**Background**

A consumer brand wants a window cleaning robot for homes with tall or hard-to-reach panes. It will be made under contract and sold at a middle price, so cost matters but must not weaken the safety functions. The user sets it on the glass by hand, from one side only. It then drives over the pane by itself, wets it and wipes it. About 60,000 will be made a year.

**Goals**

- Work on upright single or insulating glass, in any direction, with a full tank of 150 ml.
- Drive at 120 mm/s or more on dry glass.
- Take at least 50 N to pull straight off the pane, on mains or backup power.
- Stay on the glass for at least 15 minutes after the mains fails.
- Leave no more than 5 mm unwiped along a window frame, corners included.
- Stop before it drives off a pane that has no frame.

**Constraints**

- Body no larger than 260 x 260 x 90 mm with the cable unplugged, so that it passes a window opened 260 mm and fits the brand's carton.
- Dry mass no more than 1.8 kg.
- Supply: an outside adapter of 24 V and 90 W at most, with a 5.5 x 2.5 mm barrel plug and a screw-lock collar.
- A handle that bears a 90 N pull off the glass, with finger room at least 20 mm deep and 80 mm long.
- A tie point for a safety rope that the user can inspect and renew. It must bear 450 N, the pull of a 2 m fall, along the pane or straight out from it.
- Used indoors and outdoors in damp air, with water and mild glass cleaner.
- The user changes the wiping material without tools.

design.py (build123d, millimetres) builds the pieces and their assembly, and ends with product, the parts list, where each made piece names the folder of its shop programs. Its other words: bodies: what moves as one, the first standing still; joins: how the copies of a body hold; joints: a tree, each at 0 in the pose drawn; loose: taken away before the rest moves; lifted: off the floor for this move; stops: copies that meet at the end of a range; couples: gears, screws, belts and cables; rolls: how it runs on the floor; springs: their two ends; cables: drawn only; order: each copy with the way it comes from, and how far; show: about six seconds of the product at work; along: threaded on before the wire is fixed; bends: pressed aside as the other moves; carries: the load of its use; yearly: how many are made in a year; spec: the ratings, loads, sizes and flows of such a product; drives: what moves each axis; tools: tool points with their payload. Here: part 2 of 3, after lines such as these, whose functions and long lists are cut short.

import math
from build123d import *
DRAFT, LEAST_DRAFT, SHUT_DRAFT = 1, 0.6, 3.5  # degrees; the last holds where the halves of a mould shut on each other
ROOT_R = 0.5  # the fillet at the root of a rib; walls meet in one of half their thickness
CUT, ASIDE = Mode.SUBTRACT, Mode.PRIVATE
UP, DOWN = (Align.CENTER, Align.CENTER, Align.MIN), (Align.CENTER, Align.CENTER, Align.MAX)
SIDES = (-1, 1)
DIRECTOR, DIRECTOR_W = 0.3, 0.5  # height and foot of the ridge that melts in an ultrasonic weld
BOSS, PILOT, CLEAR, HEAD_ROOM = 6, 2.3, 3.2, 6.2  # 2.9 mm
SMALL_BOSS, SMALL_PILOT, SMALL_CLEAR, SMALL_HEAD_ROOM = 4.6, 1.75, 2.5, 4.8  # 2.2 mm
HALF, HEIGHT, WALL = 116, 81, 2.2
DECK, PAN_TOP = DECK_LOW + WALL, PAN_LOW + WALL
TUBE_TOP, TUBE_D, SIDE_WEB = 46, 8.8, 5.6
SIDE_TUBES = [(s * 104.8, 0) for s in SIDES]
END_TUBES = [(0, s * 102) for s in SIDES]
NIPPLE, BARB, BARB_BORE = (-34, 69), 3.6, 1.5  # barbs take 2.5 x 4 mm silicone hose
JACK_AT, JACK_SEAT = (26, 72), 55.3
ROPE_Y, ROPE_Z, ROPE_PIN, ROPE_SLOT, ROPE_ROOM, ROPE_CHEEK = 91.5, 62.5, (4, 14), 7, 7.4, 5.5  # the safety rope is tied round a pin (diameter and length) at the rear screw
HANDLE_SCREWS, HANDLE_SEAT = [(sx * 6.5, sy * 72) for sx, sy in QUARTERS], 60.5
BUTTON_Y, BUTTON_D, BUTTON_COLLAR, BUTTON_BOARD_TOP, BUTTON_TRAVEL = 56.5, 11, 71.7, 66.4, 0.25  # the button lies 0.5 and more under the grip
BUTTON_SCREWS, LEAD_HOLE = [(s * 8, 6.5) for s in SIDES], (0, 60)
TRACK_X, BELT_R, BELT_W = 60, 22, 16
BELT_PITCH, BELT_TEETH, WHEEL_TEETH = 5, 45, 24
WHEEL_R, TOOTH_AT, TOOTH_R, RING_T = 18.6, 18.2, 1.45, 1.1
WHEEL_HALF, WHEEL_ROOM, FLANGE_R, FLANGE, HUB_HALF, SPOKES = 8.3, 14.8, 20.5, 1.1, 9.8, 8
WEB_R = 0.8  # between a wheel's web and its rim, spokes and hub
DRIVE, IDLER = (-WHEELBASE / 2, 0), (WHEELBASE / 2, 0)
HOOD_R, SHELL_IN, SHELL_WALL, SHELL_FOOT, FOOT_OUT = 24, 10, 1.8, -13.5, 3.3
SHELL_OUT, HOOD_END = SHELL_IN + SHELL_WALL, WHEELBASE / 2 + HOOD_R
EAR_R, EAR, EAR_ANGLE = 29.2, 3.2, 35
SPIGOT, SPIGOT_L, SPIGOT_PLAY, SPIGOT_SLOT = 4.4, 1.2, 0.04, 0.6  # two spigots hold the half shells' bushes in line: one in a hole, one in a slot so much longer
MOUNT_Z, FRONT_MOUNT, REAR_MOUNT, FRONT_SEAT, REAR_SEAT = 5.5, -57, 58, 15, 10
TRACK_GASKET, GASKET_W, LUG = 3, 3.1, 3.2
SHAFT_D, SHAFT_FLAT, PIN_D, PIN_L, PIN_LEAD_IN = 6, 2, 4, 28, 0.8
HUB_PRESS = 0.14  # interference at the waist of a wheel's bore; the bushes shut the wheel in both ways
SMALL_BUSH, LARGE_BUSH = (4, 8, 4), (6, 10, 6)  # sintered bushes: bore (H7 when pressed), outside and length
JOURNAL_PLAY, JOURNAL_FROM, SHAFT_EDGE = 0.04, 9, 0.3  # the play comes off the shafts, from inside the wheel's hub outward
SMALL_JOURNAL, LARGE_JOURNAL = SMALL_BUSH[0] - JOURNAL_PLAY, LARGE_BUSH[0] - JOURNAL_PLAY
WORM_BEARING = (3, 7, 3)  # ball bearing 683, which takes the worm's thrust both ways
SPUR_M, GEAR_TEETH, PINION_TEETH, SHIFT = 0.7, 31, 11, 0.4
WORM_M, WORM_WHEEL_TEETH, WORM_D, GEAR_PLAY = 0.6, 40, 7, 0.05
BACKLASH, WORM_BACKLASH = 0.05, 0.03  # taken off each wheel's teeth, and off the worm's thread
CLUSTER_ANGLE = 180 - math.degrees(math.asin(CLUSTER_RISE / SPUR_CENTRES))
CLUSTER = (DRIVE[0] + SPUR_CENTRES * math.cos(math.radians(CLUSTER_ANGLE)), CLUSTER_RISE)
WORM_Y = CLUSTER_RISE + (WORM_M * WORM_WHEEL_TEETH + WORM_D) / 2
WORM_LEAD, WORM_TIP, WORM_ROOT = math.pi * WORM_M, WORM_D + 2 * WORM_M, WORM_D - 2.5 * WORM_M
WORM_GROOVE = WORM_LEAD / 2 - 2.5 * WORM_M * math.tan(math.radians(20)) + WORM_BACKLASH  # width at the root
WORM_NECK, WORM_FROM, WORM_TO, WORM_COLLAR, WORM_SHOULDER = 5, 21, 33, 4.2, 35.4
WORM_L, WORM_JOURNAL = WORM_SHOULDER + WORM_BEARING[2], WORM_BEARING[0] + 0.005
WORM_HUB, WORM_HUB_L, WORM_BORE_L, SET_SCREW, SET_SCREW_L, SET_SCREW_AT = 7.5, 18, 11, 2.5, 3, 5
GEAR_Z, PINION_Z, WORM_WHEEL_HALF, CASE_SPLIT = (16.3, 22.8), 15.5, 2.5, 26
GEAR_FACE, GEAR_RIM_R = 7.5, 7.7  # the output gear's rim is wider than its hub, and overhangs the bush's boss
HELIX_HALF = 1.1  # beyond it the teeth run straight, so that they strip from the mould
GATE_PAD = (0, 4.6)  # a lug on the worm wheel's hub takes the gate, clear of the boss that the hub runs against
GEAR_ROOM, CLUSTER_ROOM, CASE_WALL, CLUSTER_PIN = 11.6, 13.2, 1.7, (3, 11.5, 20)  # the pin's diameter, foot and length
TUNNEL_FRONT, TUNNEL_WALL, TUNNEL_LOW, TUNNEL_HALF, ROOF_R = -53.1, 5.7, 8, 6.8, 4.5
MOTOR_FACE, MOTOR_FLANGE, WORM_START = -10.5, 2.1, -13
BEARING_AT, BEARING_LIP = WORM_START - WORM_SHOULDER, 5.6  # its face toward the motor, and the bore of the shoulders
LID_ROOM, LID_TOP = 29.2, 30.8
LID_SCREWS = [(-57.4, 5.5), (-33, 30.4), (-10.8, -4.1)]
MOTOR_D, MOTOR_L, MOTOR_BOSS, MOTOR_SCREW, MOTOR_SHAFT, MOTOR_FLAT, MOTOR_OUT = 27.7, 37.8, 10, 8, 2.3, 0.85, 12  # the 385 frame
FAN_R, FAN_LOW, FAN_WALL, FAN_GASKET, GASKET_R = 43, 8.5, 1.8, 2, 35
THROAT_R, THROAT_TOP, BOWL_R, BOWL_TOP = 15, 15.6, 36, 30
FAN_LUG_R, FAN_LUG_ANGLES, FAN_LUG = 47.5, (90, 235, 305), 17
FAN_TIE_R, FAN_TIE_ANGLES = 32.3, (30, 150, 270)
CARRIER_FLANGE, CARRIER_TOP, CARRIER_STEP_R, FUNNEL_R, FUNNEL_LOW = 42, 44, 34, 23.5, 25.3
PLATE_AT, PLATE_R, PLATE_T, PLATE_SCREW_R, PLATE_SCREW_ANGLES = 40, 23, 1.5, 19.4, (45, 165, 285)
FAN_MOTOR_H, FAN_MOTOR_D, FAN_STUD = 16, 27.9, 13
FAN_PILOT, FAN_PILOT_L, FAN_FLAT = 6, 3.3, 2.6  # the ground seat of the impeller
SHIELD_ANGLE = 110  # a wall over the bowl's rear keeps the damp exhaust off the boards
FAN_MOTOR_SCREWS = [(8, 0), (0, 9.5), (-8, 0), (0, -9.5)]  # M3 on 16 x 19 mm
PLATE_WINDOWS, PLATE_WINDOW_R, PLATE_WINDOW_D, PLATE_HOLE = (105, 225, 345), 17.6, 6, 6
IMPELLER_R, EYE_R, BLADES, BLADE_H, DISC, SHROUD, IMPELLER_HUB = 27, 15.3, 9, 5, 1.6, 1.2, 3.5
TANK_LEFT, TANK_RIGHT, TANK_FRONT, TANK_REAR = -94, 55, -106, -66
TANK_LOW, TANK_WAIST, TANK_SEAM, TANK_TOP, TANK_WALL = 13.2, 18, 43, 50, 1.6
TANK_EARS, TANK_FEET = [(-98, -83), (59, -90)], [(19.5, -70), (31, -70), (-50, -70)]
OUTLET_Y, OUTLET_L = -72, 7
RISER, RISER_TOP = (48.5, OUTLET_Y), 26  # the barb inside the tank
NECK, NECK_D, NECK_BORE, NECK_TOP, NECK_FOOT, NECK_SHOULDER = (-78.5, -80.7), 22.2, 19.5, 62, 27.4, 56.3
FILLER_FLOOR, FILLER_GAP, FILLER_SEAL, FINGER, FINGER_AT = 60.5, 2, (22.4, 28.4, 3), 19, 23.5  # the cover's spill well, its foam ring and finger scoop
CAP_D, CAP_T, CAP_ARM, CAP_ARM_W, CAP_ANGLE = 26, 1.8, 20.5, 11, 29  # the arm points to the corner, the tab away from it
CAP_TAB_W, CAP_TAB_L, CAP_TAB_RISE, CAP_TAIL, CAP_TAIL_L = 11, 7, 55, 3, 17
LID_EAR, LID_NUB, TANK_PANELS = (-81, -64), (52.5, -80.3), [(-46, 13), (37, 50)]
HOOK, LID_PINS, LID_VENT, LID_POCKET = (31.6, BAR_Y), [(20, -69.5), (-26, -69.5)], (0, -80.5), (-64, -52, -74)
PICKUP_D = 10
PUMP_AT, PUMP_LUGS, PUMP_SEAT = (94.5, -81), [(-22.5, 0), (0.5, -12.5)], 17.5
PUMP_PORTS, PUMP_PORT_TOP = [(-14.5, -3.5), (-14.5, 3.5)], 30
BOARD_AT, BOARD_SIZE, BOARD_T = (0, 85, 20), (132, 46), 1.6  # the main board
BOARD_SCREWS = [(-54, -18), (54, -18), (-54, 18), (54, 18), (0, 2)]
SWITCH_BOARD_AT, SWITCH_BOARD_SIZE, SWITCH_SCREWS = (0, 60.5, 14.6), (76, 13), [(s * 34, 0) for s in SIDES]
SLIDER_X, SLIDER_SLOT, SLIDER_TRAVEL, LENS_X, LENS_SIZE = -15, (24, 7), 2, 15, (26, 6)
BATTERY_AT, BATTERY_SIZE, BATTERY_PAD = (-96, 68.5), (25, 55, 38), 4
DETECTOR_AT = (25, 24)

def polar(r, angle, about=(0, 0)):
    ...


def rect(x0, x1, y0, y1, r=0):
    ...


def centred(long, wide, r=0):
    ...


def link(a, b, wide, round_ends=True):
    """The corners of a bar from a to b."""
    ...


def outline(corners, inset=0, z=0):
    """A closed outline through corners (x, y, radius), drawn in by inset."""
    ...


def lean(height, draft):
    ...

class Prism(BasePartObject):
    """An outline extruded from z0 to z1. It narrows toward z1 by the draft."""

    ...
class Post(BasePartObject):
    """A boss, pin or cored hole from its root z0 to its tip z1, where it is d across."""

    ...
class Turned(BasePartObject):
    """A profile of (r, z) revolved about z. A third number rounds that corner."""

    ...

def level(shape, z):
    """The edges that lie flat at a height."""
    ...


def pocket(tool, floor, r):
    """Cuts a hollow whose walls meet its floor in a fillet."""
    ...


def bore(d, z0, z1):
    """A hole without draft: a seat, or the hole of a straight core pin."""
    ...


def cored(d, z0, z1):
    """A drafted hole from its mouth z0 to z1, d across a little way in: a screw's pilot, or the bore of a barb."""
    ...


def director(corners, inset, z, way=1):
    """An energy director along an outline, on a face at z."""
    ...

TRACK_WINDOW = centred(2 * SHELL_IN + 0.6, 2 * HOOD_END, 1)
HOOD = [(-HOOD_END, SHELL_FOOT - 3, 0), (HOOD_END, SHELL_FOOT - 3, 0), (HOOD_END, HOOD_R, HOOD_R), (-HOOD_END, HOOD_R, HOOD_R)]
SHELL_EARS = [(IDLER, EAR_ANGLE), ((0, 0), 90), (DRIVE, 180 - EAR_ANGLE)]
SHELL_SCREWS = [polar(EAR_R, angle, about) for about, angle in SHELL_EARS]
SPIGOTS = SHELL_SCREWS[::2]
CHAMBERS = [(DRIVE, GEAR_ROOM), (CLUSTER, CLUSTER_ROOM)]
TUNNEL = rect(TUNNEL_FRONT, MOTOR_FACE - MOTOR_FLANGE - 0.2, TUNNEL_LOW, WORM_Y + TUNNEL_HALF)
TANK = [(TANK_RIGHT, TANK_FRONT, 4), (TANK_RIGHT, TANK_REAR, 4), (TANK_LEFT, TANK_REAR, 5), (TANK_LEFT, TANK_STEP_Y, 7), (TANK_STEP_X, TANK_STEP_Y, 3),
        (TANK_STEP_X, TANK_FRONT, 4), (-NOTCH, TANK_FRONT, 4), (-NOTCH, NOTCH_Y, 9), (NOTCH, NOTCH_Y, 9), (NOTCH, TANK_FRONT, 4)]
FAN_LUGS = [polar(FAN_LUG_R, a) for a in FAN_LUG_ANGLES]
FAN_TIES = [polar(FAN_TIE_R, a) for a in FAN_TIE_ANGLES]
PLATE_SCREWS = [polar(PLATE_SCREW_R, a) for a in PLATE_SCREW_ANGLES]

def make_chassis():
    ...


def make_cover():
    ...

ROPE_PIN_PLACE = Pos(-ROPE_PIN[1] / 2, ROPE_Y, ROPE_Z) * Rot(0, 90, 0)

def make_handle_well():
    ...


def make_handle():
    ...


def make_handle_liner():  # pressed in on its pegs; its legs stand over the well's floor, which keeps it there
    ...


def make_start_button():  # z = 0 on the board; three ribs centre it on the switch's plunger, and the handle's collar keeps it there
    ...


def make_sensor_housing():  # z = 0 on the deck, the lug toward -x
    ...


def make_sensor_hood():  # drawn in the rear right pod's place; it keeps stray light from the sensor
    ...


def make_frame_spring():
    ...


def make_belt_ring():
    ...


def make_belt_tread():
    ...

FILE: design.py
def cored_bore(d, z0, z1, flat=0):
    """The bore of two drafted core pins that meet in its middle, where it is d across. Its flat lies toward +y."""
    middle = (z0 + z1) / 2
    with BuildPart() as pins:
        for end in (z0, z1):
            Post(d, end, middle)
        for end in (z0, z1) if flat else ():
            Prism(rect(-d, d, flat, d), middle, end, LEAST_DRAFT, mode=CUT)
    return pins.part


def wheel_blank():
    low, seat = -WHEEL_HALF - FLANGE, WHEEL_HALF - 3
    with BuildPart() as wheel:
        Post(2 * WHEEL_R - 2 * lean(2 * WHEEL_HALF, LEAST_DRAFT), -WHEEL_HALF, WHEEL_HALF)
        with PolarLocations(TOOTH_AT, WHEEL_TEETH):
            Post(2 * TOOTH_R + 0.3, WHEEL_HALF, -WHEEL_HALF, mode=CUT)
        Post(2 * FLANGE_R, -WHEEL_HALF, low, 0)
        bore(2 * WHEEL_ROOM, seat, WHEEL_HALF)  # seat of the loose flange
        Post(2 * WHEEL_ROOM, WHEEL_HALF, WHEEL_HALF - ROOT_R, 45, CUT)
        Post(2 * WHEEL_ROOM - 0.6, seat, 1, mode=CUT)
        Post(2 * WHEEL_ROOM - 0.6, low, -1, mode=CUT)
        for s in SIDES:
            Post(9.4, 0, s * HUB_HALF)
        with PolarLocations(0, SPOKES, 360 / WHEEL_TEETH / 2):
            Prism(rect(4, WHEEL_ROOM + 0.2, -0.7, 0.7), 0, seat - 0.3, LEAST_DRAFT)
            Prism(rect(4, WHEEL_ROOM + 0.2, -0.7, 0.7), 0, -WHEEL_HALF + 0.5, LEAST_DRAFT)
        fillet(level(wheel, 1) + level(wheel, -1), WEB_R)
    return wheel.part


def make_drive_wheel():
    with BuildPart() as wheel:
        add(wheel_blank())
        add(cored_bore(SHAFT_D - HUB_PRESS, -HUB_HALF, HUB_HALF, SHAFT_FLAT - HUB_PRESS / 2), mode=CUT)
    return wheel.part


def make_idler_wheel():
    with BuildPart() as wheel:
        add(wheel_blank())
        add(cored_bore(PIN_D - HUB_PRESS, -HUB_HALF, HUB_HALF), mode=CUT)
    return wheel.part


def make_wheel_flange():  # z = 0 on the wheel's face, to which it is welded by ultrasound
    r = WHEEL_ROOM - 0.05
    with BuildPart() as flange:
        Turned([(FLANGE_R, 0.2), (FLANGE_R, FLANGE), (r - 1.2, FLANGE, FLANGE + ROOT_R), (r - 1.2, -2.7), (r - 0.3, -2.7), (r, -2.3), (r, 0, ROOT_R), (WHEEL_R, 0)])
        add(director(centred(2 * r, 2 * r, r), -1.1, 0, -1))
    return flange.part


def make_drive_shaft():
    r, tip, journal, edge = SHAFT_D / 2, SMALL_JOURNAL / 2, LARGE_JOURNAL / 2, SHAFT_EDGE
    low, end = -SHELL_IN - SMALL_BUSH[2], GEAR_Z[1]
    with BuildPart() as shaft:
        Turned([(0, low), (tip - edge, low), (tip, low + edge), (tip, -HUB_HALF), (r - edge, -HUB_HALF), (r, edge - HUB_HALF),
                (r, JOURNAL_FROM - edge), (journal, JOURNAL_FROM), (journal, end - edge), (journal - edge, end), (0, end)])
        for z0, z1 in ((-HUB_HALF, HUB_HALF), GEAR_Z):
            Prism(rect(-r, r, SHAFT_FLAT, r + 1), z0, z1, 0, mode=CUT)
    return shaft.part


def make_idler_pin():  # the wheel is pressed on its middle; each journal runs out in a relief, whose flank leads the seat in
    r, journal, edge, end = PIN_D / 2, SMALL_JOURNAL / 2, SHAFT_EDGE, PIN_L / 2
    half = [(r, JOURNAL_FROM - 2 * PIN_LEAD_IN), (journal - edge, JOURNAL_FROM - PIN_LEAD_IN), (journal, JOURNAL_FROM), (journal, end - edge), (journal - edge, end), (0, end)]
    with BuildPart() as pin:
        Turned([(x, -z) for x, z in reversed(half)] + half)
    return pin.part


def gear_outline(module, teeth, shift=0, foot=0, round_roots=False):
    """Involute teeth of 20 degrees, each flared by foot at its root or joined to the next by one arc; the first points along +x."""
    pitch, pressure = module * teeth / 2, math.radians(20)
    base, tip, root = pitch * math.cos(pressure), pitch + module * (1 + shift), pitch - module * (1.25 - shift)
    involute = lambda a: math.tan(a) - a
    thick = module * (math.pi / 2 + 2 * shift * math.tan(pressure)) - BACKLASH
    half = lambda r: math.degrees(thick / (2 * pitch) + involute(pressure) - involute(math.acos(min(base / r, 1))))
    start, step, edges, toe = max(base, root + foot), 360 / teeth, [], half(root) + math.degrees(foot / root)
    for k in range(teeth):
        flank = lambda s: [polar(r, k * step + s * half(r)) for r in (start, (start + tip) / 2, tip)]
        edges += [Edge.make_three_point_arc(*flank(s)) for s in SIDES] + [Edge.make_line(flank(-1)[2], flank(1)[2])]
        if round_roots:
            edges.append(Edge.make_three_point_arc(flank(1)[0], polar(root, (k + 0.5) * step), polar(start, (k + 1) * step - half(start))))
        else:
            edges += [Edge.make_line(flank(s)[0], polar(root, k * step + s * toe)) for s in SIDES if start > root]
            edges.append(Edge.make_line(polar(root, k * step + toe), polar(root, (k + 1) * step - toe)))
    return Face(Wire(edges))


def make_output_gear():  # its flat takes the torque, retaining compound keeps it on the shaft's shoulder
    low, high = GEAR_Z
    with BuildPart() as gear:
        extrude(gear_outline(SPUR_M, GEAR_TEETH, -SHIFT).rotate(Axis.Z, 90).translate((0, 0, high)), GEAR_FACE, dir=(0, 0, -1))
        Post(2 * GEAR_RIM_R, high - GEAR_FACE, low, mode=CUT)
        for face, web in ((low, low + 2), (high, high - 2)):
            Turned([(5, face), (GEAR_RIM_R, face), (GEAR_RIM_R - 0.1, web), (5.1, web)], CUT)
        add(cored_bore(LARGE_JOURNAL + 2 * GEAR_PLAY, low, high, SHAFT_FLAT + GEAR_PLAY), mode=CUT)
    return gear.part


def make_worm_wheel():  # in one with the pinion; where the worm bears, its teeth are right-handed helical at the worm's lead angle
    low, high = CASE_SPLIT - WORM_WHEEL_HALF, CASE_SPLIT + WORM_WHEEL_HALF
    twist = math.degrees(HELIX_HALF * (WORM_M / WORM_D) / (WORM_M * WORM_WHEEL_TEETH / 2))
    teeth = gear_outline(WORM_M, WORM_WHEEL_TEETH, foot=0.2)
    with BuildPart() as wheel:
        ends = {s: teeth.rotate(Axis.Z, s * twist).translate((0, 0, CASE_SPLIT + s * HELIX_HALF)) for s in SIDES}
        loft(list(ends.values()), ruled=True)
        for s, end in ends.items():
            extrude(end, WORM_WHEEL_HALF - HELIX_HALF, dir=(0, 0, s))
        extrude(gear_outline(SPUR_M, PINION_TEETH, SHIFT, round_roots=True).translate((0, 0, PINION_Z)), low - PINION_Z, dir=(0, 0, 1))
        Turned([(3.5, high), (9.6, high), (9.5, high - 2.8), (3.6, high - 2.8)], CUT)
        Prism(link((0, 3.5), GATE_PAD, 1.8), high, high - 2.8, -DRAFT)
        bore(CLUSTER_PIN[0] + 0.2, PINION_Z, high)
    return wheel.part


SET_SCREW_PLACE = Pos(0, 0, SET_SCREW_AT) * Rot(0, 90, 0)


def make_worm():  # one start, right-handed; z = 0 at the mouth of its bore; a set screw bears on the motor shaft's flat
    hub, neck, tip, collar, journal = WORM_HUB / 2, WORM_NECK / 2, WORM_TIP / 2, WORM_COLLAR / 2, WORM_JOURNAL / 2
    flare = (tip + 0.3 - WORM_ROOT / 2) * math.tan(math.radians(20))
    start = WORM_FROM - WORM_LEAD
    section = Wire.make_polygon([(r, 0, start + z) for r, z in ((WORM_ROOT / 2, -WORM_GROOVE / 2), (tip + 0.3, -WORM_GROOVE / 2 - flare), (tip + 0.3, WORM_GROOVE / 2 + flare), (WORM_ROOT / 2, WORM_GROOVE / 2))])
    groove = Solid.sweep(Face(section), Wire([Edge.make_helix(WORM_LEAD, WORM_LEAD, WORM_D / 2, (0, 0, start))]), is_frenet=True)
    with BuildPart() as worm:
        with Locations(Rot(0, 0, 100)):
            Turned([(0, 0), (hub - 0.3, 0), (hub, 0.3), (hub, WORM_HUB_L), (neck, WORM_HUB_L), (neck, WORM_FROM), (tip, WORM_FROM), (tip, WORM_TO), (collar, WORM_TO), (collar, WORM_SHOULDER),
                    (journal, WORM_SHOULDER), (journal, WORM_L - 0.3), (journal - 0.3, WORM_L), (0, WORM_L)])
        for turn in range(math.ceil((WORM_TO - WORM_FROM) / WORM_LEAD) + 2):
            add(groove.translate((0, 0, turn * WORM_LEAD)), mode=CUT, clean=False)
        r = MOTOR_SHAFT / 2
        Turned([(0, 0), (r + 0.3, 0), (r, 0.3), (r, WORM_BORE_L), (r - 0.05, WORM_BORE_L + 0.55), (0, WORM_BORE_L + 1.2)], CUT)
        with Locations(SET_SCREW_PLACE):
            bore(SET_SCREW, -hub, hub)
    return worm.part


def spigot_slot(wide):
    """A slot round one spigot that points at the other, and so takes up the scatter of their distance."""
    return link(*[Vector(SPIGOTS[1]) + Vector(s * SPIGOT_SLOT / 2, 0) for s in SIDES], wide)


def shell_mouth():
    """The inner shell's opening toward the glass has leaning edges, along which its mould shuts."""
    return Prism(rect(-HOOD_END, HOOD_END, SHELL_FOOT, SHELL_FOOT + 1), -SHELL_IN, 0, -SHUT_DRAFT, mode=ASIDE)


def make_inner_shell():  # the same on both sides
    seat = -SHELL_IN - SMALL_BUSH[2]
    with BuildPart() as shell:
        Prism(HOOD, 0, -SHELL_OUT, DRAFT, -SHELL_WALL - 0.2)
        Prism(rect(-60, 60, SHELL_FOOT + 1, SHELL_FOOT - 9), 0, -SHELL_OUT, 0, mode=CUT)
        Prism(rect(-HOOD_END - FOOT_OUT, HOOD_END + FOOT_OUT, SHELL_FOOT, SHELL_FOOT + 2), 0, -SHELL_IN - FOOT_OUT, LEAST_DRAFT)
        for about, angle in SHELL_EARS:
            Prism(link(polar(HOOD_R, angle, about), polar(EAR_R, angle, about), BOSS + 0.7), 0, -EAR)
        Prism(spigot_slot(BOSS + 0.7), 0, -EAR)
        pocket(Prism(HOOD, 0, -SHELL_IN, DRAFT, -0.15, ASIDE), -SHELL_IN, SHELL_WALL / 2)
        add(shell_mouth(), mode=CUT)
        with Locations(DRIVE, IDLER):  # blind seats, so that no air gets in
            Post(SMALL_BUSH[1] + 3.4, -SHELL_IN - 1, seat - 2.2, DRAFT)
            Post(SMALL_BUSH[1] - 0.06, -SHELL_IN, seat, mode=CUT)
            bore(SMALL_BUSH[0] + 1.5, seat, seat - 0.6)
        with Locations(*SHELL_SCREWS):
            bore(CLEAR, 0, -EAR)
        with Locations(SPIGOTS[0]):
            bore(SPIGOT + SPIGOT_PLAY, 0, -SPIGOT_L - 0.2)
        Prism(spigot_slot(SPIGOT + SPIGOT_PLAY), 0, -SPIGOT_L - 0.2, 0, mode=CUT)
        Prism(spigot_slot(CLEAR), 0, -EAR, 0, mode=CUT)
    return shell.part


def case_outline(z0, z1):
    """The outside of the gear case's two round chambers."""
    for at, r in CHAMBERS:
        with Locations(at):
            Post(2 * (r + CASE_WALL), z0, z1, DRAFT)


def worm_axis(x):
    """A place on the worm's axis, with z toward the front."""
    return Plane((x, WORM_Y, CASE_SPLIT), x_dir=(0, 0, 1), z_dir=(-1, 0, 0)).location


LID_TIES = [(LID_SCREWS[0], CLUSTER), (LID_SCREWS[1], (LID_SCREWS[1][0], WORM_Y)), (LID_SCREWS[2], DRIVE)]
TUNNEL_ROOM = rect(TUNNEL_FRONT + TUNNEL_WALL, MOTOR_FACE + 1, TUNNEL_LOW + CASE_WALL, WORM_Y + TUNNEL_HALF - CASE_WALL)


def make_right_outer_shell():  # the gear case stands on its outboard face
    seat, front_seat, rear_seat = SHELL_IN + SMALL_BUSH[2], FRONT_SEAT - BELT_R, REAR_SEAT - BELT_R
    foot = rect(-HOOD_END - FOOT_OUT, HOOD_END + FOOT_OUT, SHELL_FOOT, SHELL_FOOT + 2)
    with BuildPart() as shell:
        for end in (0, SHELL_OUT):
            Prism(HOOD, SHELL_IN, end, LEAST_DRAFT, -SHELL_WALL - 0.2)
            for about, angle in SHELL_EARS:
                Prism(link(polar(HOOD_R, angle, about), polar(EAR_R, angle, about), BOSS), SHELL_IN, end, LEAST_DRAFT)
        Prism(rect(-60, 60, SHELL_FOOT + 1, SHELL_FOOT - 9), 0, SHELL_OUT, 0, mode=CUT)
        for end in (0, SHELL_IN + FOOT_OUT):
            Prism(foot, SHELL_IN, end, LEAST_DRAFT)
        pocket(Prism(HOOD, 0, SHELL_IN, LEAST_DRAFT, -0.1, ASIDE), SHELL_IN, SHELL_WALL / 2)
        case_outline(SHELL_IN, CASE_SPLIT)
        Prism(TUNNEL, CASE_SPLIT, SHELL_IN, -LEAST_DRAFT)
        for at, toward in LID_TIES:
            Prism(link(at, toward, SMALL_BOSS), CASE_SPLIT, SHELL_IN, -LEAST_DRAFT)
        for at, r in CHAMBERS:
            pocket(Pos(at) * Post(2 * r, CASE_SPLIT, SHELL_OUT, DRAFT, ASIDE), SHELL_OUT, SHELL_WALL / 2)
        pocket(Prism(TUNNEL_ROOM, CASE_SPLIT, SHELL_OUT, LEAST_DRAFT, mode=ASIDE), SHELL_OUT, SHELL_WALL / 2)
        with Locations(DRIVE):
            Post(LARGE_BUSH[1] + 3.4, SHELL_OUT, SHELL_IN + LARGE_BUSH[2])
            Post(LARGE_BUSH[1] - 0.08, SHELL_IN, SHELL_IN + LARGE_BUSH[2], mode=CUT)
        with Locations(IDLER):
            Post(SMALL_BUSH[1] + 3.4, SHELL_OUT, seat + 2.2)
            Post(SMALL_BUSH[1] - 0.06, SHELL_IN, seat, mode=CUT)
            bore(SMALL_BUSH[0] + 1.5, seat, seat + 0.6)
        with Locations(CLUSTER):
            Post(BOSS, SHELL_OUT, PINION_Z - 0.2)
            bore(CLUSTER_PIN[0] - 0.02, PINION_Z, CLUSTER_PIN[1])
        with Locations(worm_axis(BEARING_AT)):  # the bearing's outer ring lies between two shoulders
            bore(WORM_BEARING[1], 0, WORM_BEARING[2])
            bore(BEARING_LIP, -2, WORM_BEARING[2] + 0.5)
        for y0, y1 in ((WORM_Y - 2.4, WORM_Y + 2.4), (WORM_Y - 8.5, WORM_Y - 4.8)):  # core out the wall under it
            Prism(rect(BEARING_AT - WORM_BEARING[2] + 0.05, BEARING_AT - 0.05, y0, y1), CASE_SPLIT, SHELL_OUT + 1, LEAST_DRAFT, mode=CUT)
        with Locations(*LID_SCREWS):
            cored(SMALL_PILOT, CASE_SPLIT, SHELL_OUT + 0.5)
        with Locations(*SHELL_SCREWS):
            cored(PILOT, 0, SHELL_IN - 0.5)
        with Locations(*SPIGOTS):
            Turned([(PILOT / 2 + 0.04, 0), (SPIGOT / 2, 0), (SPIGOT / 2, 0.3 - SPIGOT_L), (SPIGOT / 2 - 0.3, -SPIGOT_L), (PILOT / 2 + 0.06, -SPIGOT_L)])
        Prism(rect(FRONT_MOUNT - 3.2, -HOOD_END - 1, front_seat - 0.05, front_seat + LUG + 0.05), SHELL_IN, MOUNT_Z - 3.2, LEAST_DRAFT)  # front lug
        Prism(rect(REAR_MOUNT - 3, REAR_MOUNT + 3, rear_seat - 0.05, rear_seat + 10), SHELL_IN, MOUNT_Z - 3, LEAST_DRAFT)  # rear boss and its web
        Prism(rect(HOOD_END + 1, REAR_MOUNT - 2, rear_seat + 1, rear_seat + 10), SHELL_IN, SHELL_IN - 2.4, LEAST_DRAFT)
        add(mount_pins(), mode=CUT)
    return shell.part


def mount_pins():
    """The two upright holes by which a track module is screwed to the chassis."""
    upright = lambda x: Plane((x, SHELL_FOOT - 10, MOUNT_Z), z_dir=(0, 1, 0))
    return [Solid.make_cylinder(CLEAR / 2, FRONT_SEAT + LUG + 0.2 - BELT_R - SHELL_FOOT + 10, upright(FRONT_MOUNT)),
            Solid.make_cylinder(PILOT / 2, REAR_SEAT + 8.3 - BELT_R - SHELL_FOOT + 10, upright(REAR_MOUNT))]


def make_left_outer_shell():
    with BuildPart() as shell:
        add(mirror(make_right_outer_shell(), Plane.XY, ASIDE))
    return shell.part


def motor_holes(out=1):
    """Boss and screw holes of the 385 motor's face."""
    at = worm_axis(MOTOR_FACE + out)
    return [at * Solid.make_cylinder(MOTOR_BOSS / 2 + 0.05, MOTOR_FLANGE + out + 0.1),
            *[at * Solid.make_cylinder(1.4, MOTOR_FLANGE + out + 0.1, Plane((s * MOTOR_SCREW, 0, 0))) for s in SIDES]]


def make_right_gear_lid():  # it carries the motor
    r, back, front = MOTOR_D / 2, MOTOR_FACE - MOTOR_FLANGE, TUNNEL_FRONT + TUNNEL_WALL
    pin, _, _ = CLUSTER_PIN
    with BuildPart() as flange:
        with BuildSketch(Plane.XZ.offset(-WORM_Y)):
            thin = back - 0.08 + lean(r + 1, LEAST_DRAFT)
            Polygon((MOTOR_FACE, CASE_SPLIT - r - 1), (MOTOR_FACE, CASE_SPLIT + r + 1), (thin, CASE_SPLIT + r + 1), (back - 0.08, CASE_SPLIT), (thin, CASE_SPLIT - r - 1), align=None)
        extrude(amount=r + 1, both=True)
        with Locations(worm_axis(MOTOR_FACE + 1)):
            Post(MOTOR_D, 0, 5, 0, Mode.INTERSECT)
    with BuildPart() as lid:
        case_outline(CASE_SPLIT, CASE_SPLIT + CASE_WALL)
        with Locations(CLUSTER):
            Post(2 * (CLUSTER_ROOM + CASE_WALL) - 0.4, CASE_SPLIT, LID_TOP)
        Prism(rect(TUNNEL_FRONT, back + 0.5, TUNNEL_LOW + 3, WORM_Y + TUNNEL_HALF), CASE_SPLIT, LID_TOP)
        Prism(TUNNEL, CASE_SPLIT, CASE_SPLIT + CASE_WALL, 0)
        for at, toward in LID_TIES:
            Prism(link(at, toward, SMALL_BOSS), CASE_SPLIT, CASE_SPLIT + CASE_WALL, 0)
        with Locations(worm_axis(back + 0.5)):
            Post(2 * ROOF_R + 2.2, 0, back + 0.5 - front + 1.5, 0)
        Prism(rect(-70, 0, -20, 40), CASE_SPLIT, 0, 0, mode=CUT)
        add(flange.part)
        with Locations(CLUSTER):
            Post(2 * CLUSTER_ROOM, CASE_SPLIT, LID_ROOM, mode=CUT)
        Prism(rect(front, back - 0.1, TUNNEL_LOW + 3 + CASE_WALL, WORM_Y + TUNNEL_HALF - CASE_WALL), CASE_SPLIT, LID_ROOM, mode=CUT)
        with Locations(worm_axis(back)):
            bore(2 * ROOF_R, 0, back - front)
            bore(WORM_BEARING[1], 0, back - BEARING_AT + WORM_BEARING[2])
            bore(BEARING_LIP, 0, back - BEARING_AT + WORM_BEARING[2] + 0.5)
        with Locations(CLUSTER):
            Post(BOSS, LID_ROOM + 0.5, CASE_SPLIT + WORM_WHEEL_HALF + 0.2)
            Post(BOSS, LID_ROOM + 0.5, 33.2)
            bore(pin + 0.05, CASE_SPLIT, 31.7)
        with Locations(*LID_SCREWS):
            bore(SMALL_CLEAR, CASE_SPLIT, LID_TOP)
        add(motor_holes(), mode=CUT)
    return lid.part


def make_left_gear_lid():
    with BuildPart() as lid:
        add(mirror(make_right_gear_lid(), Plane.XY, ASIDE))
    return lid.part


def make_track_gasket():  # soft closed-cell foam, which pushes back with 15 to 35 kPa
    with BuildPart() as gasket:
        Prism(TRACK_WINDOW, 0, TRACK_GASKET, 0, -GASKET_W)
        Prism(TRACK_WINDOW, 0, TRACK_GASKET, 0, mode=CUT)
    return gasket.part

# ---------------------------------------------------------------- fan

def make_fan_housing():
    t, foot = FAN_WALL, FAN_LOW + FAN_WALL
    with BuildPart() as housing:
        Turned([(FAN_R, FAN_LOW), (FAN_R, foot), (BOWL_R + t + 0.25, foot, t / 2), (BOWL_R + t - 0.05, BOWL_TOP), (BOWL_R + 0.25, BOWL_TOP), (BOWL_R, foot, t / 2), (GASKET_R, foot),
                (THROAT_R + 1.5, THROAT_TOP - 1.8, t / 2), (THROAT_R + 1.4, THROAT_TOP), (THROAT_R, THROAT_TOP), (THROAT_R + 0.1, THROAT_TOP - 2.6), (THROAT_R + 1.2, THROAT_TOP - 3.6), (GASKET_R - 0.4, FAN_LOW)])
        with BuildSketch(Plane.XZ.rotated((0, 0, 90 - SHIELD_ANGLE / 2))):
            Polygon((BOWL_R + 0.25, BOWL_TOP), (BOWL_R + t - 0.05, BOWL_TOP), (BOWL_R + t - 0.2, CARRIER_FLANGE - t - 0.2), (BOWL_R + 0.4, CARRIER_FLANGE - t - 0.2), align=None)
        revolve(axis=Axis.Z, revolution_arc=SHIELD_ANGLE)
        for angle in FAN_LUG_ANGLES:  # lugs that sit over the chassis' bosses
            Prism(link(polar(BOWL_R + 1, angle), polar(FAN_LUG_R, angle), 2.2, False), FAN_LOW, FAN_LUG + 1)
        with Locations(*FAN_LUGS):
            Post(BOSS + 3.2, FAN_LOW, FAN_LUG + WALL)
            Post(BOSS + 0.4, FAN_LOW, FAN_LUG, mode=CUT)
            bore(CLEAR, FAN_LUG, FAN_LUG + WALL)
        with Locations(*FAN_TIES):  # tubes for the carrier's screws
            Post(SMALL_HEAD_ROOM + 2.8, foot, BOWL_TOP)
        for angle in FAN_TIE_ANGLES:
            Prism(link(polar(FAN_TIE_R, angle), polar(BOWL_R + 1, angle), 3.6, False), foot, BOWL_TOP, LEAST_DRAFT)
        with Locations(*FAN_TIES):
            Post(SMALL_HEAD_ROOM, FAN_LOW, BOWL_TOP - 2, mode=CUT)
            bore(SMALL_CLEAR, BOWL_TOP - 2, BOWL_TOP)
    return housing.part


def make_fan_carrier():
    t, throat, knee = FAN_WALL, FAN_MOTOR_D / 2 + 1.2, 34
    with BuildPart() as carrier:
        Turned([(FAN_R, CARRIER_FLANGE - t), (FAN_R, CARRIER_FLANGE - 0.5), (FAN_R - 0.5, CARRIER_FLANGE), (CARRIER_STEP_R + 1, CARRIER_FLANGE, t / 2), (CARRIER_STEP_R, CARRIER_TOP),
                (FUNNEL_R + 0.2, CARRIER_TOP), (FUNNEL_R, knee, t / 2), (throat + 0.1, FUNNEL_LOW + 2), (throat, FUNNEL_LOW), (throat + t + 0.4, FUNNEL_LOW), (FUNNEL_R + t, knee - 0.9, 1.5 * t),
                (FUNNEL_R + t + 0.2, CARRIER_TOP - t, t / 2), (CARRIER_STEP_R - 1.1, CARRIER_TOP - t, t / 2), (CARRIER_STEP_R - 0.1, CARRIER_FLANGE - t)])
        with PolarLocations(FAN_TIE_R, len(FAN_TIES), FAN_TIE_ANGLES[0]):
            Post(SMALL_BOSS, CARRIER_TOP - t + 0.3, BOWL_TOP)
            cored(SMALL_PILOT, BOWL_TOP, CARRIER_FLANGE - 1)
        with BuildPart(mode=Mode.ADD):  # bosses for the motor plate, in the funnel
            for angle in PLATE_SCREW_ANGLES:
                Prism(link(polar(PLATE_SCREW_R, angle), polar(FUNNEL_R + 2, angle), SMALL_BOSS), PLATE_AT, FUNNEL_LOW, -LEAST_DRAFT)
            Turned([(0, FUNNEL_LOW), (throat + 0.5, FUNNEL_LOW + 1), (FUNNEL_R + 0.8, knee - 0.4), (FUNNEL_R + 0.9, CARRIER_TOP), (0, CARRIER_TOP)], Mode.INTERSECT)
        with Locations(*PLATE_SCREWS):
            cored(SMALL_PILOT, PLATE_AT, 32.5)
    return carrier.part


def make_fan_motor_plate():
    with BuildPart() as plate:
        with BuildSketch():
            Circle(PLATE_R)
            Circle(PLATE_HOLE / 2, mode=CUT)
            with Locations(*FAN_MOTOR_SCREWS):
                Circle(CLEAR / 2, mode=CUT)
            with Locations(*PLATE_SCREWS):
                Circle(SMALL_CLEAR / 2, mode=CUT)
            with Locations(*[polar(PLATE_WINDOW_R, a) for a in PLATE_WINDOWS]):
                Circle(PLATE_WINDOW_D / 2, mode=CUT)
        extrude(amount=PLATE_T)
    return plate.part


def blade(half, z):
    """A blade's section, swept back. The fan turns clockwise from above, the way that tightens its nut."""
    line = lambda s: [Vector(*polar(r, angle + s * math.degrees(half / r / math.cos(math.radians(50)))), z) for r, angle in ((EYE_R + 1.4 - half + 0.7, 0), (22, 19), (IMPELLER_R - 1 + half, 32))]
    a, b = line(-1), line(1)
    return Wire([Edge.make_three_point_arc(*a), Edge.make_line(a[2], b[2]), Edge.make_three_point_arc(*b[::-1]), Edge.make_line(b[0], a[0])])


# The impeller is pressed on the rotor's ground pilot, whose flat drives it and holds the shaft while the nut is tightened.
# The fan is then balanced as a whole to G6.3, by milling into the rim on the impeller's back
def make_impeller():  # z = 0 on the motor's seat
    bore_r, tips = FAN_PILOT / 2 - 0.03, -DISC - BLADE_H
    with BuildPart() as impeller:
        Turned([(0, 0), (IMPELLER_R - 2, 0), (IMPELLER_R - 1.8, 1), (IMPELLER_R - 0.1, 1), (IMPELLER_R, 0), (IMPELLER_R, -DISC), (6.6, -DISC), (5.2, -IMPELLER_HUB), (0, -IMPELLER_HUB)])
        with BuildSketch():
            Circle(bore_r)
            with Locations((0, FAN_FLAT + 1)):
                Rectangle(FAN_PILOT, 2, mode=CUT)
        extrude(amount=-IMPELLER_HUB, mode=CUT)
        with PolarLocations(0, BLADES):
            add(Solid.make_loft([blade(0.7, -DISC), blade(0.58, tips)], ruled=True))
            add(Solid.make_loft([blade(DIRECTOR_W / 2, tips), blade(DIRECTOR_W / 10, tips - DIRECTOR)], ruled=True))
    return impeller.part


def make_impeller_shroud():  # z = 0 on the blades; its lip centres it between them
    with BuildPart() as shroud:
        Turned([(IMPELLER_R, 0), (IMPELLER_R, -SHROUD), (EYE_R + 0.5, -SHROUD), (EYE_R, 0.5 - SHROUD), (EYE_R, 0.9), (EYE_R + 1.3, 0.9), (EYE_R + 1.5, 0.6), (EYE_R + 1.52, 0)])
    return shroud.part


def make_fan_gasket():
    with BuildPart() as gasket:
        Post(2 * FAN_R, 0, FAN_GASKET, 0)
        bore(2 * GASKET_R, 0, FAN_GASKET)
    return gasket.part


# ---------------------------------------------------------------- water

def outlet(d, x0, x1):
    return Solid.make_cylinder(d / 2, x1 - x0, Plane((x0, OUTLET_Y, TANK_WAIST), z_dir=(1, 0, 0)))


def outlet_pin():
    """The outlet's drafted bore, which passes under the riser's."""
    long = TANK_RIGHT + OUTLET_L - RISER[0] + 1
    return Solid.make_cone(BARB_BORE / 2 + 0.1, BARB_BORE / 2 + 0.1 - lean(long, LEAST_DRAFT), long, Plane((TANK_RIGHT + OUTLET_L, OUTLET_Y, TANK_WAIST), z_dir=(-1, 0, 0)))


def make_tank():  # 150 ml
    with BuildPart() as tank:
        Prism(TANK, TANK_WAIST, TANK_SEAM, LEAST_DRAFT)
        Prism(TANK, TANK_WAIST, TANK_LOW, 2)
        for x, y in TANK_EARS:
            Prism(link((x, y), (x - math.copysign(8, x), y), 7), TANK_WAIST, TANK_WAIST + 2, 0)
        add(outlet(BARB, TANK_RIGHT - 2, TANK_RIGHT + OUTLET_L))
        pocket(Prism(TANK, TANK_SEAM, TANK_LOW + TANK_WALL, LEAST_DRAFT, TANK_WALL, ASIDE), TANK_LOW + TANK_WALL, TANK_WALL / 2)
        Prism(rect(RISER[0] - 2.2, TANK_RIGHT - 1, OUTLET_Y - 2.1, OUTLET_Y + 2.1), TANK_LOW + TANK_WALL, TANK_WAIST + 2)
        with Locations(RISER):
            Post(BARB, TANK_WAIST + 2, RISER_TOP)
            Post(BARB_BORE - 0.3, RISER_TOP, TANK_WAIST, mode=CUT)
        add(outlet_pin(), mode=CUT)
        for x0, x1 in TANK_PANELS:  # sunk panels in the rear wall
            Prism(rect(x0, x1, TANK_REAR - 0.3, TANK_REAR + 2), TANK_WAIST + 0.5, TANK_SEAM, -LEAST_DRAFT, mode=CUT)
        add(director(TANK, TANK_WALL - 0.5, TANK_SEAM))
        with Locations(*TANK_EARS):
            bore(SMALL_CLEAR, TANK_WAIST, TANK_WAIST + 2)
        with Locations(*TANK_FEET):
            Prism(centred(9, 2.4, 1.2), TANK_LOW, DECK, 0)
    return tank.part


def make_tank_lid():
    rim, roof = lean(TANK_SEAM - TANK_WAIST, LEAST_DRAFT), TANK_TOP - TANK_WALL
    with BuildPart() as lid:
        Prism(TANK, TANK_SEAM, TANK_TOP, inset=rim - 0.3)
        fillet(lid.edges().group_by(Axis.Z)[-1], 1.5)
        Prism(TANK, TANK_SEAM, TANK_SEAM - 1.5, 0, TANK_WALL + 0.08)  # tongue that centres it for welding
        pocket(Prism(TANK, TANK_SEAM - 1.5, roof, inset=TANK_WALL + 1.1, mode=ASIDE), roof, TANK_WALL / 2)
        Prism(rect(*LID_POCKET, TANK_REAR - 3, 1), roof, roof - 2.5, 2, -TANK_WALL)
        Prism(rect(*LID_POCKET, TANK_REAR + 2, 1), TANK_TOP, TANK_TOP - 2.5, 2, mode=CUT)  # a notch in the rear edge
        with Locations(NECK):
            Post(NECK_FOOT, TANK_TOP - 1.5, NECK_SHOULDER)
            Post(NECK_D, NECK_SHOULDER, NECK_TOP)
            Post(NECK_BORE, NECK_TOP, NECK_SHOULDER - TANK_WALL, mode=CUT)
        pocket(Pos(NECK) * Post(NECK_FOOT - 2 * TANK_WALL - 1, roof - TANK_WALL / 2, NECK_SHOULDER - TANK_WALL, mode=ASIDE), NECK_SHOULDER - TANK_WALL, TANK_WALL / 2)
        with Locations(*LID_PINS):
            Post(4, TANK_TOP, TANK_TOP + 1.2)
            Post(2.4, TANK_TOP, TANK_TOP + 3.5)
        with Locations(LID_NUB):
            Post(2.4, TANK_TOP - 1, TANK_TOP + 1.5)
        Prism(link(LID_EAR, (LID_EAR[0], TANK_REAR + 1), 4.6), TANK_SEAM, TANK_TOP)
        with Locations(LID_EAR):
            cored(SMALL_PILOT, TANK_TOP, TANK_SEAM + 1.2)
        with Locations(*[(HOOK[0], HOOK[1] + s * 2.8) for s in SIDES]):  # the hose lies between these
            Prism(centred(5, 1.6), TANK_TOP, TANK_TOP + 5.2)
        Prism(link(LID_VENT, (0, TANK_REAR - 2), 2, False), TANK_TOP, TANK_TOP + 0.8, 0)
        with Locations(LID_VENT):
            Post(5, TANK_TOP, TANK_TOP + 2)
            bore(BARB_BORE, roof, TANK_TOP + 2)
    return lid.part


def make_filler_cap():  # z = 0 on the neck, the tab toward +x; the plug is squeezed in the neck, and the cap swings aside on the tail, which is buttoned into the cover
    r, tail, under = CAP_D / 2, CAP_TAIL / 2 + 0.05, NECK_SHOULDER + FILLER_GAP - NECK_TOP - 0.2
    with BuildPart() as cap:
        with BuildSketch():
            Circle(r)
            add(Face(outline(link((0, 0), (-CAP_ARM, 0), CAP_ARM_W))))
        extrude(amount=CAP_T + 0.7)
        with BuildSketch(Plane.XY.offset(CAP_T)):  # a rim and the grip ribs stay
            Circle(r - 2)
            add(Face(outline(link((0, 0), (-CAP_ARM, 0), CAP_ARM_W - 4))))
            with Locations(*[(k * 4.6, 0) for k in range(-4, 3)]):
                Rectangle(2.4, CAP_D, mode=CUT)
        extrude(amount=0.7, mode=CUT)
        Prism(rect(r - 2, r + 0.5, -CAP_TAB_W / 2, CAP_TAB_W / 2), 0, CAP_T, 0)
        with BuildSketch(Plane((r + 0.5, 0, 0)).rotated((0, -CAP_TAB_RISE, 0))):  # the tab is turned up for a finger
            add(Face(outline([(0, -CAP_TAB_W / 2, 0), (CAP_TAB_L, -CAP_TAB_W / 2, 4), (CAP_TAB_L, CAP_TAB_W / 2, 4), (0, CAP_TAB_W / 2, 0)])))
        extrude(amount=CAP_T)
        Turned([(7.7, 0), (NECK_BORE / 2 + 0.35, 0), (NECK_BORE / 2 + 0.35, -4), (NECK_BORE / 2 - 0.5, -5), (7.9, -5)])
        with Locations((-CAP_ARM, 0)):
            Turned([(0, 0), (tail, 0), (tail, under), (tail + 0.6, under), (tail - 0.1, under - 3), (tail - 0.5, -CAP_TAIL_L), (0, -CAP_TAIL_L)])
    return cap.part


def make_filler_seal():  # closed-cell foam, stuck under the cover's spill well
    return sleeve(*FILLER_SEAL)


# ---------------------------------------------------------------- boards

def bare_board(corners, screws, thick):
    with BuildPart() as board:
        Prism(corners, 0, thick, 0)
        with Locations(*screws):
            bore(SMALL_CLEAR, 0, thick)
    return board.part


def main_board_outline():
    """Notched for the pressure tube and for the rear screw tube."""
    x, y, tube, post = BOARD_SIZE[0] / 2, BOARD_SIZE[1] / 2, NIPPLE[0], END_TUBES[1][1] - BOARD_AT[1] - 6
    low = NIPPLE[1] - BOARD_AT[1] + 3
    return [(-x, -y, 2), (tube - 3, -y, 1), (tube - 3, low, 2), (tube + 3, low, 2), (tube + 3, -y, 1), (x, -y, 2), (x, y, 2), (6, y, 1), (6, post, 4), (-6, post, 4), (-6, y, 1), (-x, y, 2)]


BUTTON_BOARD, BUTTON_BOARD_T = rect(-11, 11, -5.5, 12, 1), 1


def make_main_board():
    return bare_board(main_board_outline(), BOARD_SCREWS, BOARD_T)


def make_switch_board():  # fitted with its parts toward the glass
    with BuildPart() as board:
        add(bare_board(centred(*SWITCH_BOARD_SIZE, 1), SWITCH_SCREWS, BOARD_T))
        with Locations(*[(SLIDER_X + x, 0) for x in (-2, 0, 2)]):
            bore(0.9, 0, BOARD_T)
        with Locations(*[(SLIDER_X + s * 4.1, 0) for s in SIDES]):
            bore(1.5, 0, BOARD_T)
    return board.part


def make_button_board():
    return bare_board(BUTTON_BOARD, BUTTON_SCREWS, BUTTON_BOARD_T)


# ---------------------------------------------------------------- bought parts

def screw(d, long, head, high, point):
    with BuildPart() as part:
        Turned([(0, -long), (0.1 * d if point > 1 else d / 2 - point, -long), (d / 2, point - long), (d / 2, 0), (head / 2, 0), (head / 2, 0.55 * high), (0.33 * head, high), (0, high)])
        for turn in (0, 90):
            Prism(centred(*[0.5 * head, 0.11 * head][::1 if turn else -1]), high, 0.45 * high, 0, mode=CUT)
    return part.part


def make_screw():
    return screw(2.9, 9.5, 5.5, 2.4, 2.3)


def make_small_screw():
    return screw(2.2, 6.5, 4.2, 1.8, 1.75)


def make_long_small_screw():
    return screw(2.2, 9.5, 4.2, 1.8, 1.75)


def make_fan_motor_screw():
    return screw(3, 5, 5.6, 2.4, 0.35)


def make_motor_screw():
    with BuildPart() as part:
        Turned([(0, -5), (0.95, -5), (1.25, -4.7), (1.25, 0), (2.25, 0), (2.25, 2.25), (2.05, 2.5), (0, 2.5)])
        with BuildSketch(Plane.XY.offset(2.5)):
            RegularPolygon(1, 6, major_radius=False)
        extrude(amount=-1.35, mode=CUT)
    return part.part


def make_set_screw():
    r = SET_SCREW / 2
    with BuildPart() as part:
        Turned([(0, -SET_SCREW_L), (r - 0.5, -SET_SCREW_L), (r, 0.5 - SET_SCREW_L), (r, 0), (0, 0)])
        with BuildSketch():
            RegularPolygon(0.65, 6, major_radius=False)
        extrude(amount=-1.2, mode=CUT)
    return part.part


def sleeve(inside, outside, long):
    with BuildPart() as part:
        Post(outside, 0, long, 0)
        bore(inside, 0, long)
    return part.part


def make_washer():
    return sleeve(3.2, 9, 0.8)


def make_small_bush():  # as sold, r7 outside; once pressed, each bush is shut in by its seat's floor or the gear, and by the wheel's hub
    return sleeve(SMALL_BUSH[0], SMALL_BUSH[1] + 0.03, SMALL_BUSH[2])


def make_large_bush():
    return sleeve(LARGE_BUSH[0], LARGE_BUSH[1] + 0.03, LARGE_BUSH[2])


def make_bearing_inner_ring():
    return sleeve(WORM_BEARING[0], 4.3, WORM_BEARING[2])


def make_bearing_outer_ring():
    return sleeve(4.7, *WORM_BEARING[1:])


def make_impeller_washer():
    return sleeve(5.3, 10, 1)


def dowel(d, long):
    with BuildPart() as pin:
        Post(d, 0, long, 0)
        chamfer(pin.edges().filter_by(GeomType.CIRCLE), d / 10)
    return pin.part


def make_gear_pin():
    return dowel(CLUSTER_PIN[0], CLUSTER_PIN[2])


def make_rope_pin():
    return dowel(*ROPE_PIN)


def make_impeller_nut():
    with BuildPart() as nut:
        with BuildSketch():
            RegularPolygon(4, 6, major_radius=False)
        extrude(amount=4.7)
        Post(6.4, 4.7, 6.2, 20)
        bore(5, 0, 6.2)
    return nut.part


def make_drive_motor():  # the face on z = 0, the shaft toward +z
    with BuildPart() as motor:
        Post(MOTOR_D, 0, 5.5 - MOTOR_L, 0)
        fillet(motor.faces().sort_by(Axis.Z)[-1].edges(), 0.9)
        Post(MOTOR_D - 1, -5, -MOTOR_L, 0)
        Post(MOTOR_BOSS, 0, 2, 0)
        bore(MOTOR_SHAFT + 0.04, 2, -MOTOR_L)
        with Locations(*[(s * MOTOR_SCREW, 0) for s in SIDES]):
            bore(2.5, 0, -3.5)
    return motor.part


def make_drive_encoder():  # board with two Hall sensors and the six-way socket, on the motor's tags
    with BuildPart() as encoder:
        Post(MOTOR_D - 1, -MOTOR_L, -MOTOR_L - 1.6, 0)
        bore(4, -MOTOR_L, -MOTOR_L - 1.6)
        Prism(rect(-11.5, -7.5, -6, 6), -MOTOR_L - 1.6, -MOTOR_L - 7, 0)
        with Locations((8.5, 0), (0, 8.5)):
            Prism(centred(3, 3), -MOTOR_L - 1.6, -MOTOR_L - 5, 0)
    return encoder.part


def make_drive_rotor():  # shaft and encoder magnet
    with BuildPart() as rotor:
        Post(MOTOR_SHAFT - 0.02, MOTOR_OUT, -MOTOR_L - 5.5, 0)
        chamfer(rotor.edges().group_by(Axis.Z)[-1], 0.2)
        Prism(rect(MOTOR_FLAT, MOTOR_SHAFT, -MOTOR_SHAFT, MOTOR_SHAFT), 4, MOTOR_OUT, 0, mode=CUT)
        Post(12, -MOTOR_L - 2.2, -MOTOR_L - 5.2, 0)
    return rotor.part


def make_fan_stator():  # the base on z = 0, with the bearing tube and six wound teeth
    with BuildPart() as stator:
        Post(25.6, 0, 3.6, 0)
        Post(9, 0, 12.5, 0)
        with PolarLocations(7.3, 6):
            Prism(centred(7, 4), 5, 12, 0)
        bore(3.05, 0, 12.5)
        with Locations(*FAN_MOTOR_SCREWS):
            bore(3, 0, 3.6)
    return stator.part


def make_fan_rotor():
    r, pilot, end = FAN_MOTOR_D / 2, FAN_PILOT / 2, FAN_MOTOR_H + FAN_PILOT_L
    with BuildPart() as rotor:
        Turned([(0, 0.3), (1.5, 0.3), (1.5, 13), (11.4, 13), (11.4, 4.2), (r, 4.2), (r, 13.5), (r - 1.5, 14.8), (5.5, 14.8), (5.5, FAN_MOTOR_H), (pilot, FAN_MOTOR_H),
                (pilot, end - 0.3), (pilot - 0.3, end), (2.5, end), (2.5, FAN_MOTOR_H + FAN_STUD), (0, FAN_MOTOR_H + FAN_STUD)])
        Prism(rect(-pilot, pilot, -FAN_FLAT, -FAN_PILOT), FAN_MOTOR_H, end, 0, mode=CUT)
    return rotor.part


def make_grommet():  # z = 0 on the plate's top
    with BuildPart() as grommet:
        with Locations((0, 0, 0), (0, 0, -PLATE_T - 1.5)):
            Cylinder(4.5, 1.5, align=UP)
        fillet(grommet.edges().filter_by(GeomType.CIRCLE), 0.6)
        Post(PLATE_WINDOW_D, 0, -PLATE_T, 0)
        bore(4, 1.5, -PLATE_T - 1.5)
    return grommet.part


def make_pump():  # z = 0 on the deck
    head, seat = 24 - DECK, PUMP_SEAT - DECK
    with BuildPart() as pump:
        Prism(centred(19, 16, 5), head, 45 - DECK, 0)
        fillet(pump.edges().group_by(Axis.Z)[-1], 3)
        Prism(rect(-18.5, 10.5, -9, 9, 1), 0.5, head, 0)
        for x, y in PUMP_LUGS:
            Prism(link((x, y), (x * 0.6, y * 0.6), 5), seat, seat + 2, 0)
        with Locations(*PUMP_LUGS):
            bore(SMALL_CLEAR, seat, seat + 2)
        with Locations(*PUMP_PORTS):
            Post(BARB - 0.2, head, PUMP_PORT_TOP - DECK, 0)
            bore(BARB_BORE, PUMP_PORT_TOP - DECK, head - 4)
        for _, y in PUMP_PORTS:  # windows of the head's catches
            Prism(rect(-18.5, -17.5, 1.2 * y - 1.3, 1.2 * y + 1.3), head - 4.2, head - 1.6, 0, mode=CUT)
        bore(2.04, 45 - DECK, 4)
        bore(10.6, head + 2.5, head + 16.5)
    return pump.part


def make_pump_rotor():
    with BuildPart() as rotor:
        Post(2, 4.2, 44.8 - DECK, 0)
        Post(10, 27 - DECK, 40 - DECK, 0)
    return rotor.part


def make_pickup():  # weighted strainer that falls to where the water is
    with BuildPart() as pickup:
        Post(PICKUP_D, 5, 19, 0)
        chamfer(pickup.edges().filter_by(GeomType.CIRCLE), 1.5)
        Post(3.2, 5, 0, 0)
        bore(BARB_BORE, 0, 19)
    return pickup.part


def make_vent_membrane():
    with BuildPart() as membrane:
        Post(5, 0, 0.3, 0)
    return membrane.part


def make_water_detector():
    with BuildPart() as detector:
        Prism(centred(20, 12, 1.5), 0, 3, 0)
    return detector.part


def make_edge_sensor():  # z = 0 on the deck, the barrel looks down
    with BuildPart() as sensor:
        Prism(centred(7, 7, 1.4), 0, 9.3, 0)
        Post(3.2, 0, -7, 6)
    return sensor.part


def make_battery():
    with BuildPart() as battery:
        Box(*BATTERY_SIZE, align=UP)
        fillet(battery.edges().filter_by(Axis.Y), 2)
    return battery.part


def make_socket_body():
    with BuildPart() as body:
        Cylinder(6, 14, align=DOWN)
        Box(12, 11, 28, mode=Mode.INTERSECT)
        Cylinder(6.9, 2, align=UP)
        Cylinder(5, 6, align=UP)  # M10 x 0.75 for the plug's locking collar
        chamfer(body.edges().group_by(Axis.Z)[-1], 0.5)
        bore(5.7, 6, -4)
    return body.part


def make_socket_contacts():
    with BuildPart() as contacts:
        Post(2.45, -4, 5, 0)
        with Locations((0, -4), (0, 0), (0, 4)):
            Prism(centred(2.2, 0.4), -14, -18.5, 0)
    return contacts.part


def make_socket_nut():
    with BuildPart() as nut:
        with BuildSketch(Plane.XY.offset(-2)):
            RegularPolygon(7, 6, major_radius=False, rotation=30)
            Circle(6.02, mode=CUT)
        extrude(amount=-4.3)
    return nut.part


def make_start_switch():
    with BuildPart() as body:
        Box(6, 6, 3.5, align=UP)
        with Locations((0, -2.25), (0, 2.25)):
            Box(9, 0.7, 0.3, align=UP)
        bore(3.7, 3.5, 2.2)
    return body.part


def make_start_plunger():
    with BuildPart() as plunger:
        Post(3.5, 2.7, 5, 0)
    return plunger.part


def make_power_switch():
    with BuildPart() as body:
        Box(8.6, 4.4, 4.5, align=UP)
        Prism(centred(2 + SLIDER_TRAVEL + 0.2, 1.7), 4.5, 3.5, 0, mode=CUT)
        with Locations((-2, 0), (0, 0), (2, 0)):
            Box(0.6, 0.4, 3.2, align=DOWN)
        with Locations((-4.1, 0), (4.1, 0)):
            Box(0.3, 1.1, 3, align=DOWN)
    return body.part


def make_power_lever():
    with BuildPart() as lever:
        with Locations((-SLIDER_TRAVEL / 2, 0)):
            Prism(centred(2, 1.5), 3.55, 6.5, 0)
    return lever.part


# ---------------------------------------------------------------- places

def module(side):
    """A track module's place, for pieces that are the same on both sides: z points outboard."""
    return Plane((side * TRACK_X, 0, BELT_R), x_dir=(0, side, 0), z_dir=(side, 0, 0)).location


def in_module(side, at, z=0, turn=0):
    """A place in a module; turn is counted from the rear toward the top, on both sides."""
    return module(side) * Location((side * at[0], at[1], z), 90 + side * (turn - 90))


def handed(side):
    """The place of a module's left or right shell and lid."""
    return Pos(side * TRACK_X, 0, BELT_R) * Plane.YZ.location


def on_worm_axis(side, y, turn=0):
    return Plane((side * (TRACK_X + CASE_SPLIT), y, BELT_R + WORM_Y), x_dir=(side, 0, 0), z_dir=(0, -1, 0)).location * Rot(0, 0, turn)


FLIP = Rot(180, 0, 0)
CLUSTER_TURN = CLUSTER_ANGLE + 180 - (90 - CLUSTER_ANGLE) * GEAR_TEETH / PINION_TEETH + 180 / PINION_TEETH  # the pinion meshes with the output gear
TOP_TOOTH = CLUSTER[0] - WORM_M * WORM_WHEEL_TEETH / 2 * math.radians(CLUSTER_TURN - 90)
WORM_TURN = {s: -90 * s - 360 * (WORM_START - TOP_TOOTH - WORM_FROM) / WORM_LEAD for s in SIDES}  # and the worm with its wheel
IMPELLER_AT = PLATE_AT - FAN_MOTOR_H
SWITCH_PLACE = Pos(SWITCH_BOARD_AT) * Pos(0, 0, BOARD_T) * FLIP
DETECTOR_PLACE = Pos(DETECTOR_AT[0], TANK_REAR - lean(DETECTOR_AT[1] - TANK_WAIST, LEAST_DRAFT), DETECTOR_AT[1]) * Rot(LEAST_DRAFT - 90, 0, 0)
PICKUP_AT = (-70, -76, TANK_LOW + TANK_WALL + PICKUP_D / 2)  # its hose is long enough to reach either end of the tank

if __name__ == "__main__":
    screw_29, screw_22, screw_22_long = make_screw(), make_small_screw(), make_long_small_screw()
    inner_shell, drive_wheel, idler_wheel, wheel_flange = make_inner_shell(), make_drive_wheel(), make_idler_wheel(), make_wheel_flange()
    belt_ring, belt_tread, drive_shaft, idler_pin, gear_pin = make_belt_ring(), make_belt_tread(), make_drive_shaft(), make_idler_pin(), make_gear_pin()
    output_gear, worm_wheel, worm, set_screw, track_gasket = make_output_gear(), make_worm_wheel(), make_worm(), make_set_screw(), make_track_gasket()
    small_bush, large_bush, inner_ring, outer_ring = make_small_bush(), make_large_bush(), make_bearing_inner_ring(), make_bearing_outer_ring()
    drive_motor, drive_encoder, drive_rotor, motor_screw, fan_motor_screw = make_drive_motor(), make_drive_encoder(), make_drive_rotor(), make_motor_screw(), make_fan_motor_screw()
    sensor_housing, edge_sensor, sensor_hood, frame_spring, washer = make_sensor_housing(), make_edge_sensor(), make_sensor_hood(), make_frame_spring(), make_washer()
    idler_turn = 180 / WHEEL_TEETH
    assembly = Compound(children=[
        Location() * make_chassis(),  # Chassis-1
        Location() * make_cover(),  # Cover-1
        Location() * make_handle_well(),  # Handle well-1
        ROPE_PIN_PLACE * make_rope_pin(),  # Rope pin-1
        Location() * make_handle(),  # Handle-1
        Location() * make_handle_liner(),  # Handle liner-1
        Pos(0, BUTTON_Y, BUTTON_BOARD_TOP) * make_start_button(),  # Start button-1
        Pos(0, BUTTON_Y, BUTTON_BOARD_TOP) * make_start_switch(),  # Start switch-1
        Pos(0, BUTTON_Y, BUTTON_BOARD_TOP) * make_start_plunger(),  # Start plunger-1
        Pos(0, BUTTON_Y, BUTTON_BOARD_TOP - BUTTON_BOARD_T) * make_button_board(),  # Button board-1
        Pos(*JACK_AT, JACK_SEAT) * make_socket_body(),  # Socket body-1
        Pos(*JACK_AT, JACK_SEAT) * make_socket_contacts(),  # Socket contacts-1
        Pos(*JACK_AT, JACK_SEAT) * make_socket_nut(),  # Socket nut-1
        *[Pos(x, y, TUBE_TOP - WALL) * FLIP * screw_29 for x, y in SIDE_TUBES + END_TUBES],  # Cover screw
        *[Pos(x, y, HANDLE_SEAT - WALL) * FLIP * screw_29 for x, y in HANDLE_SCREWS],  # Handle screw
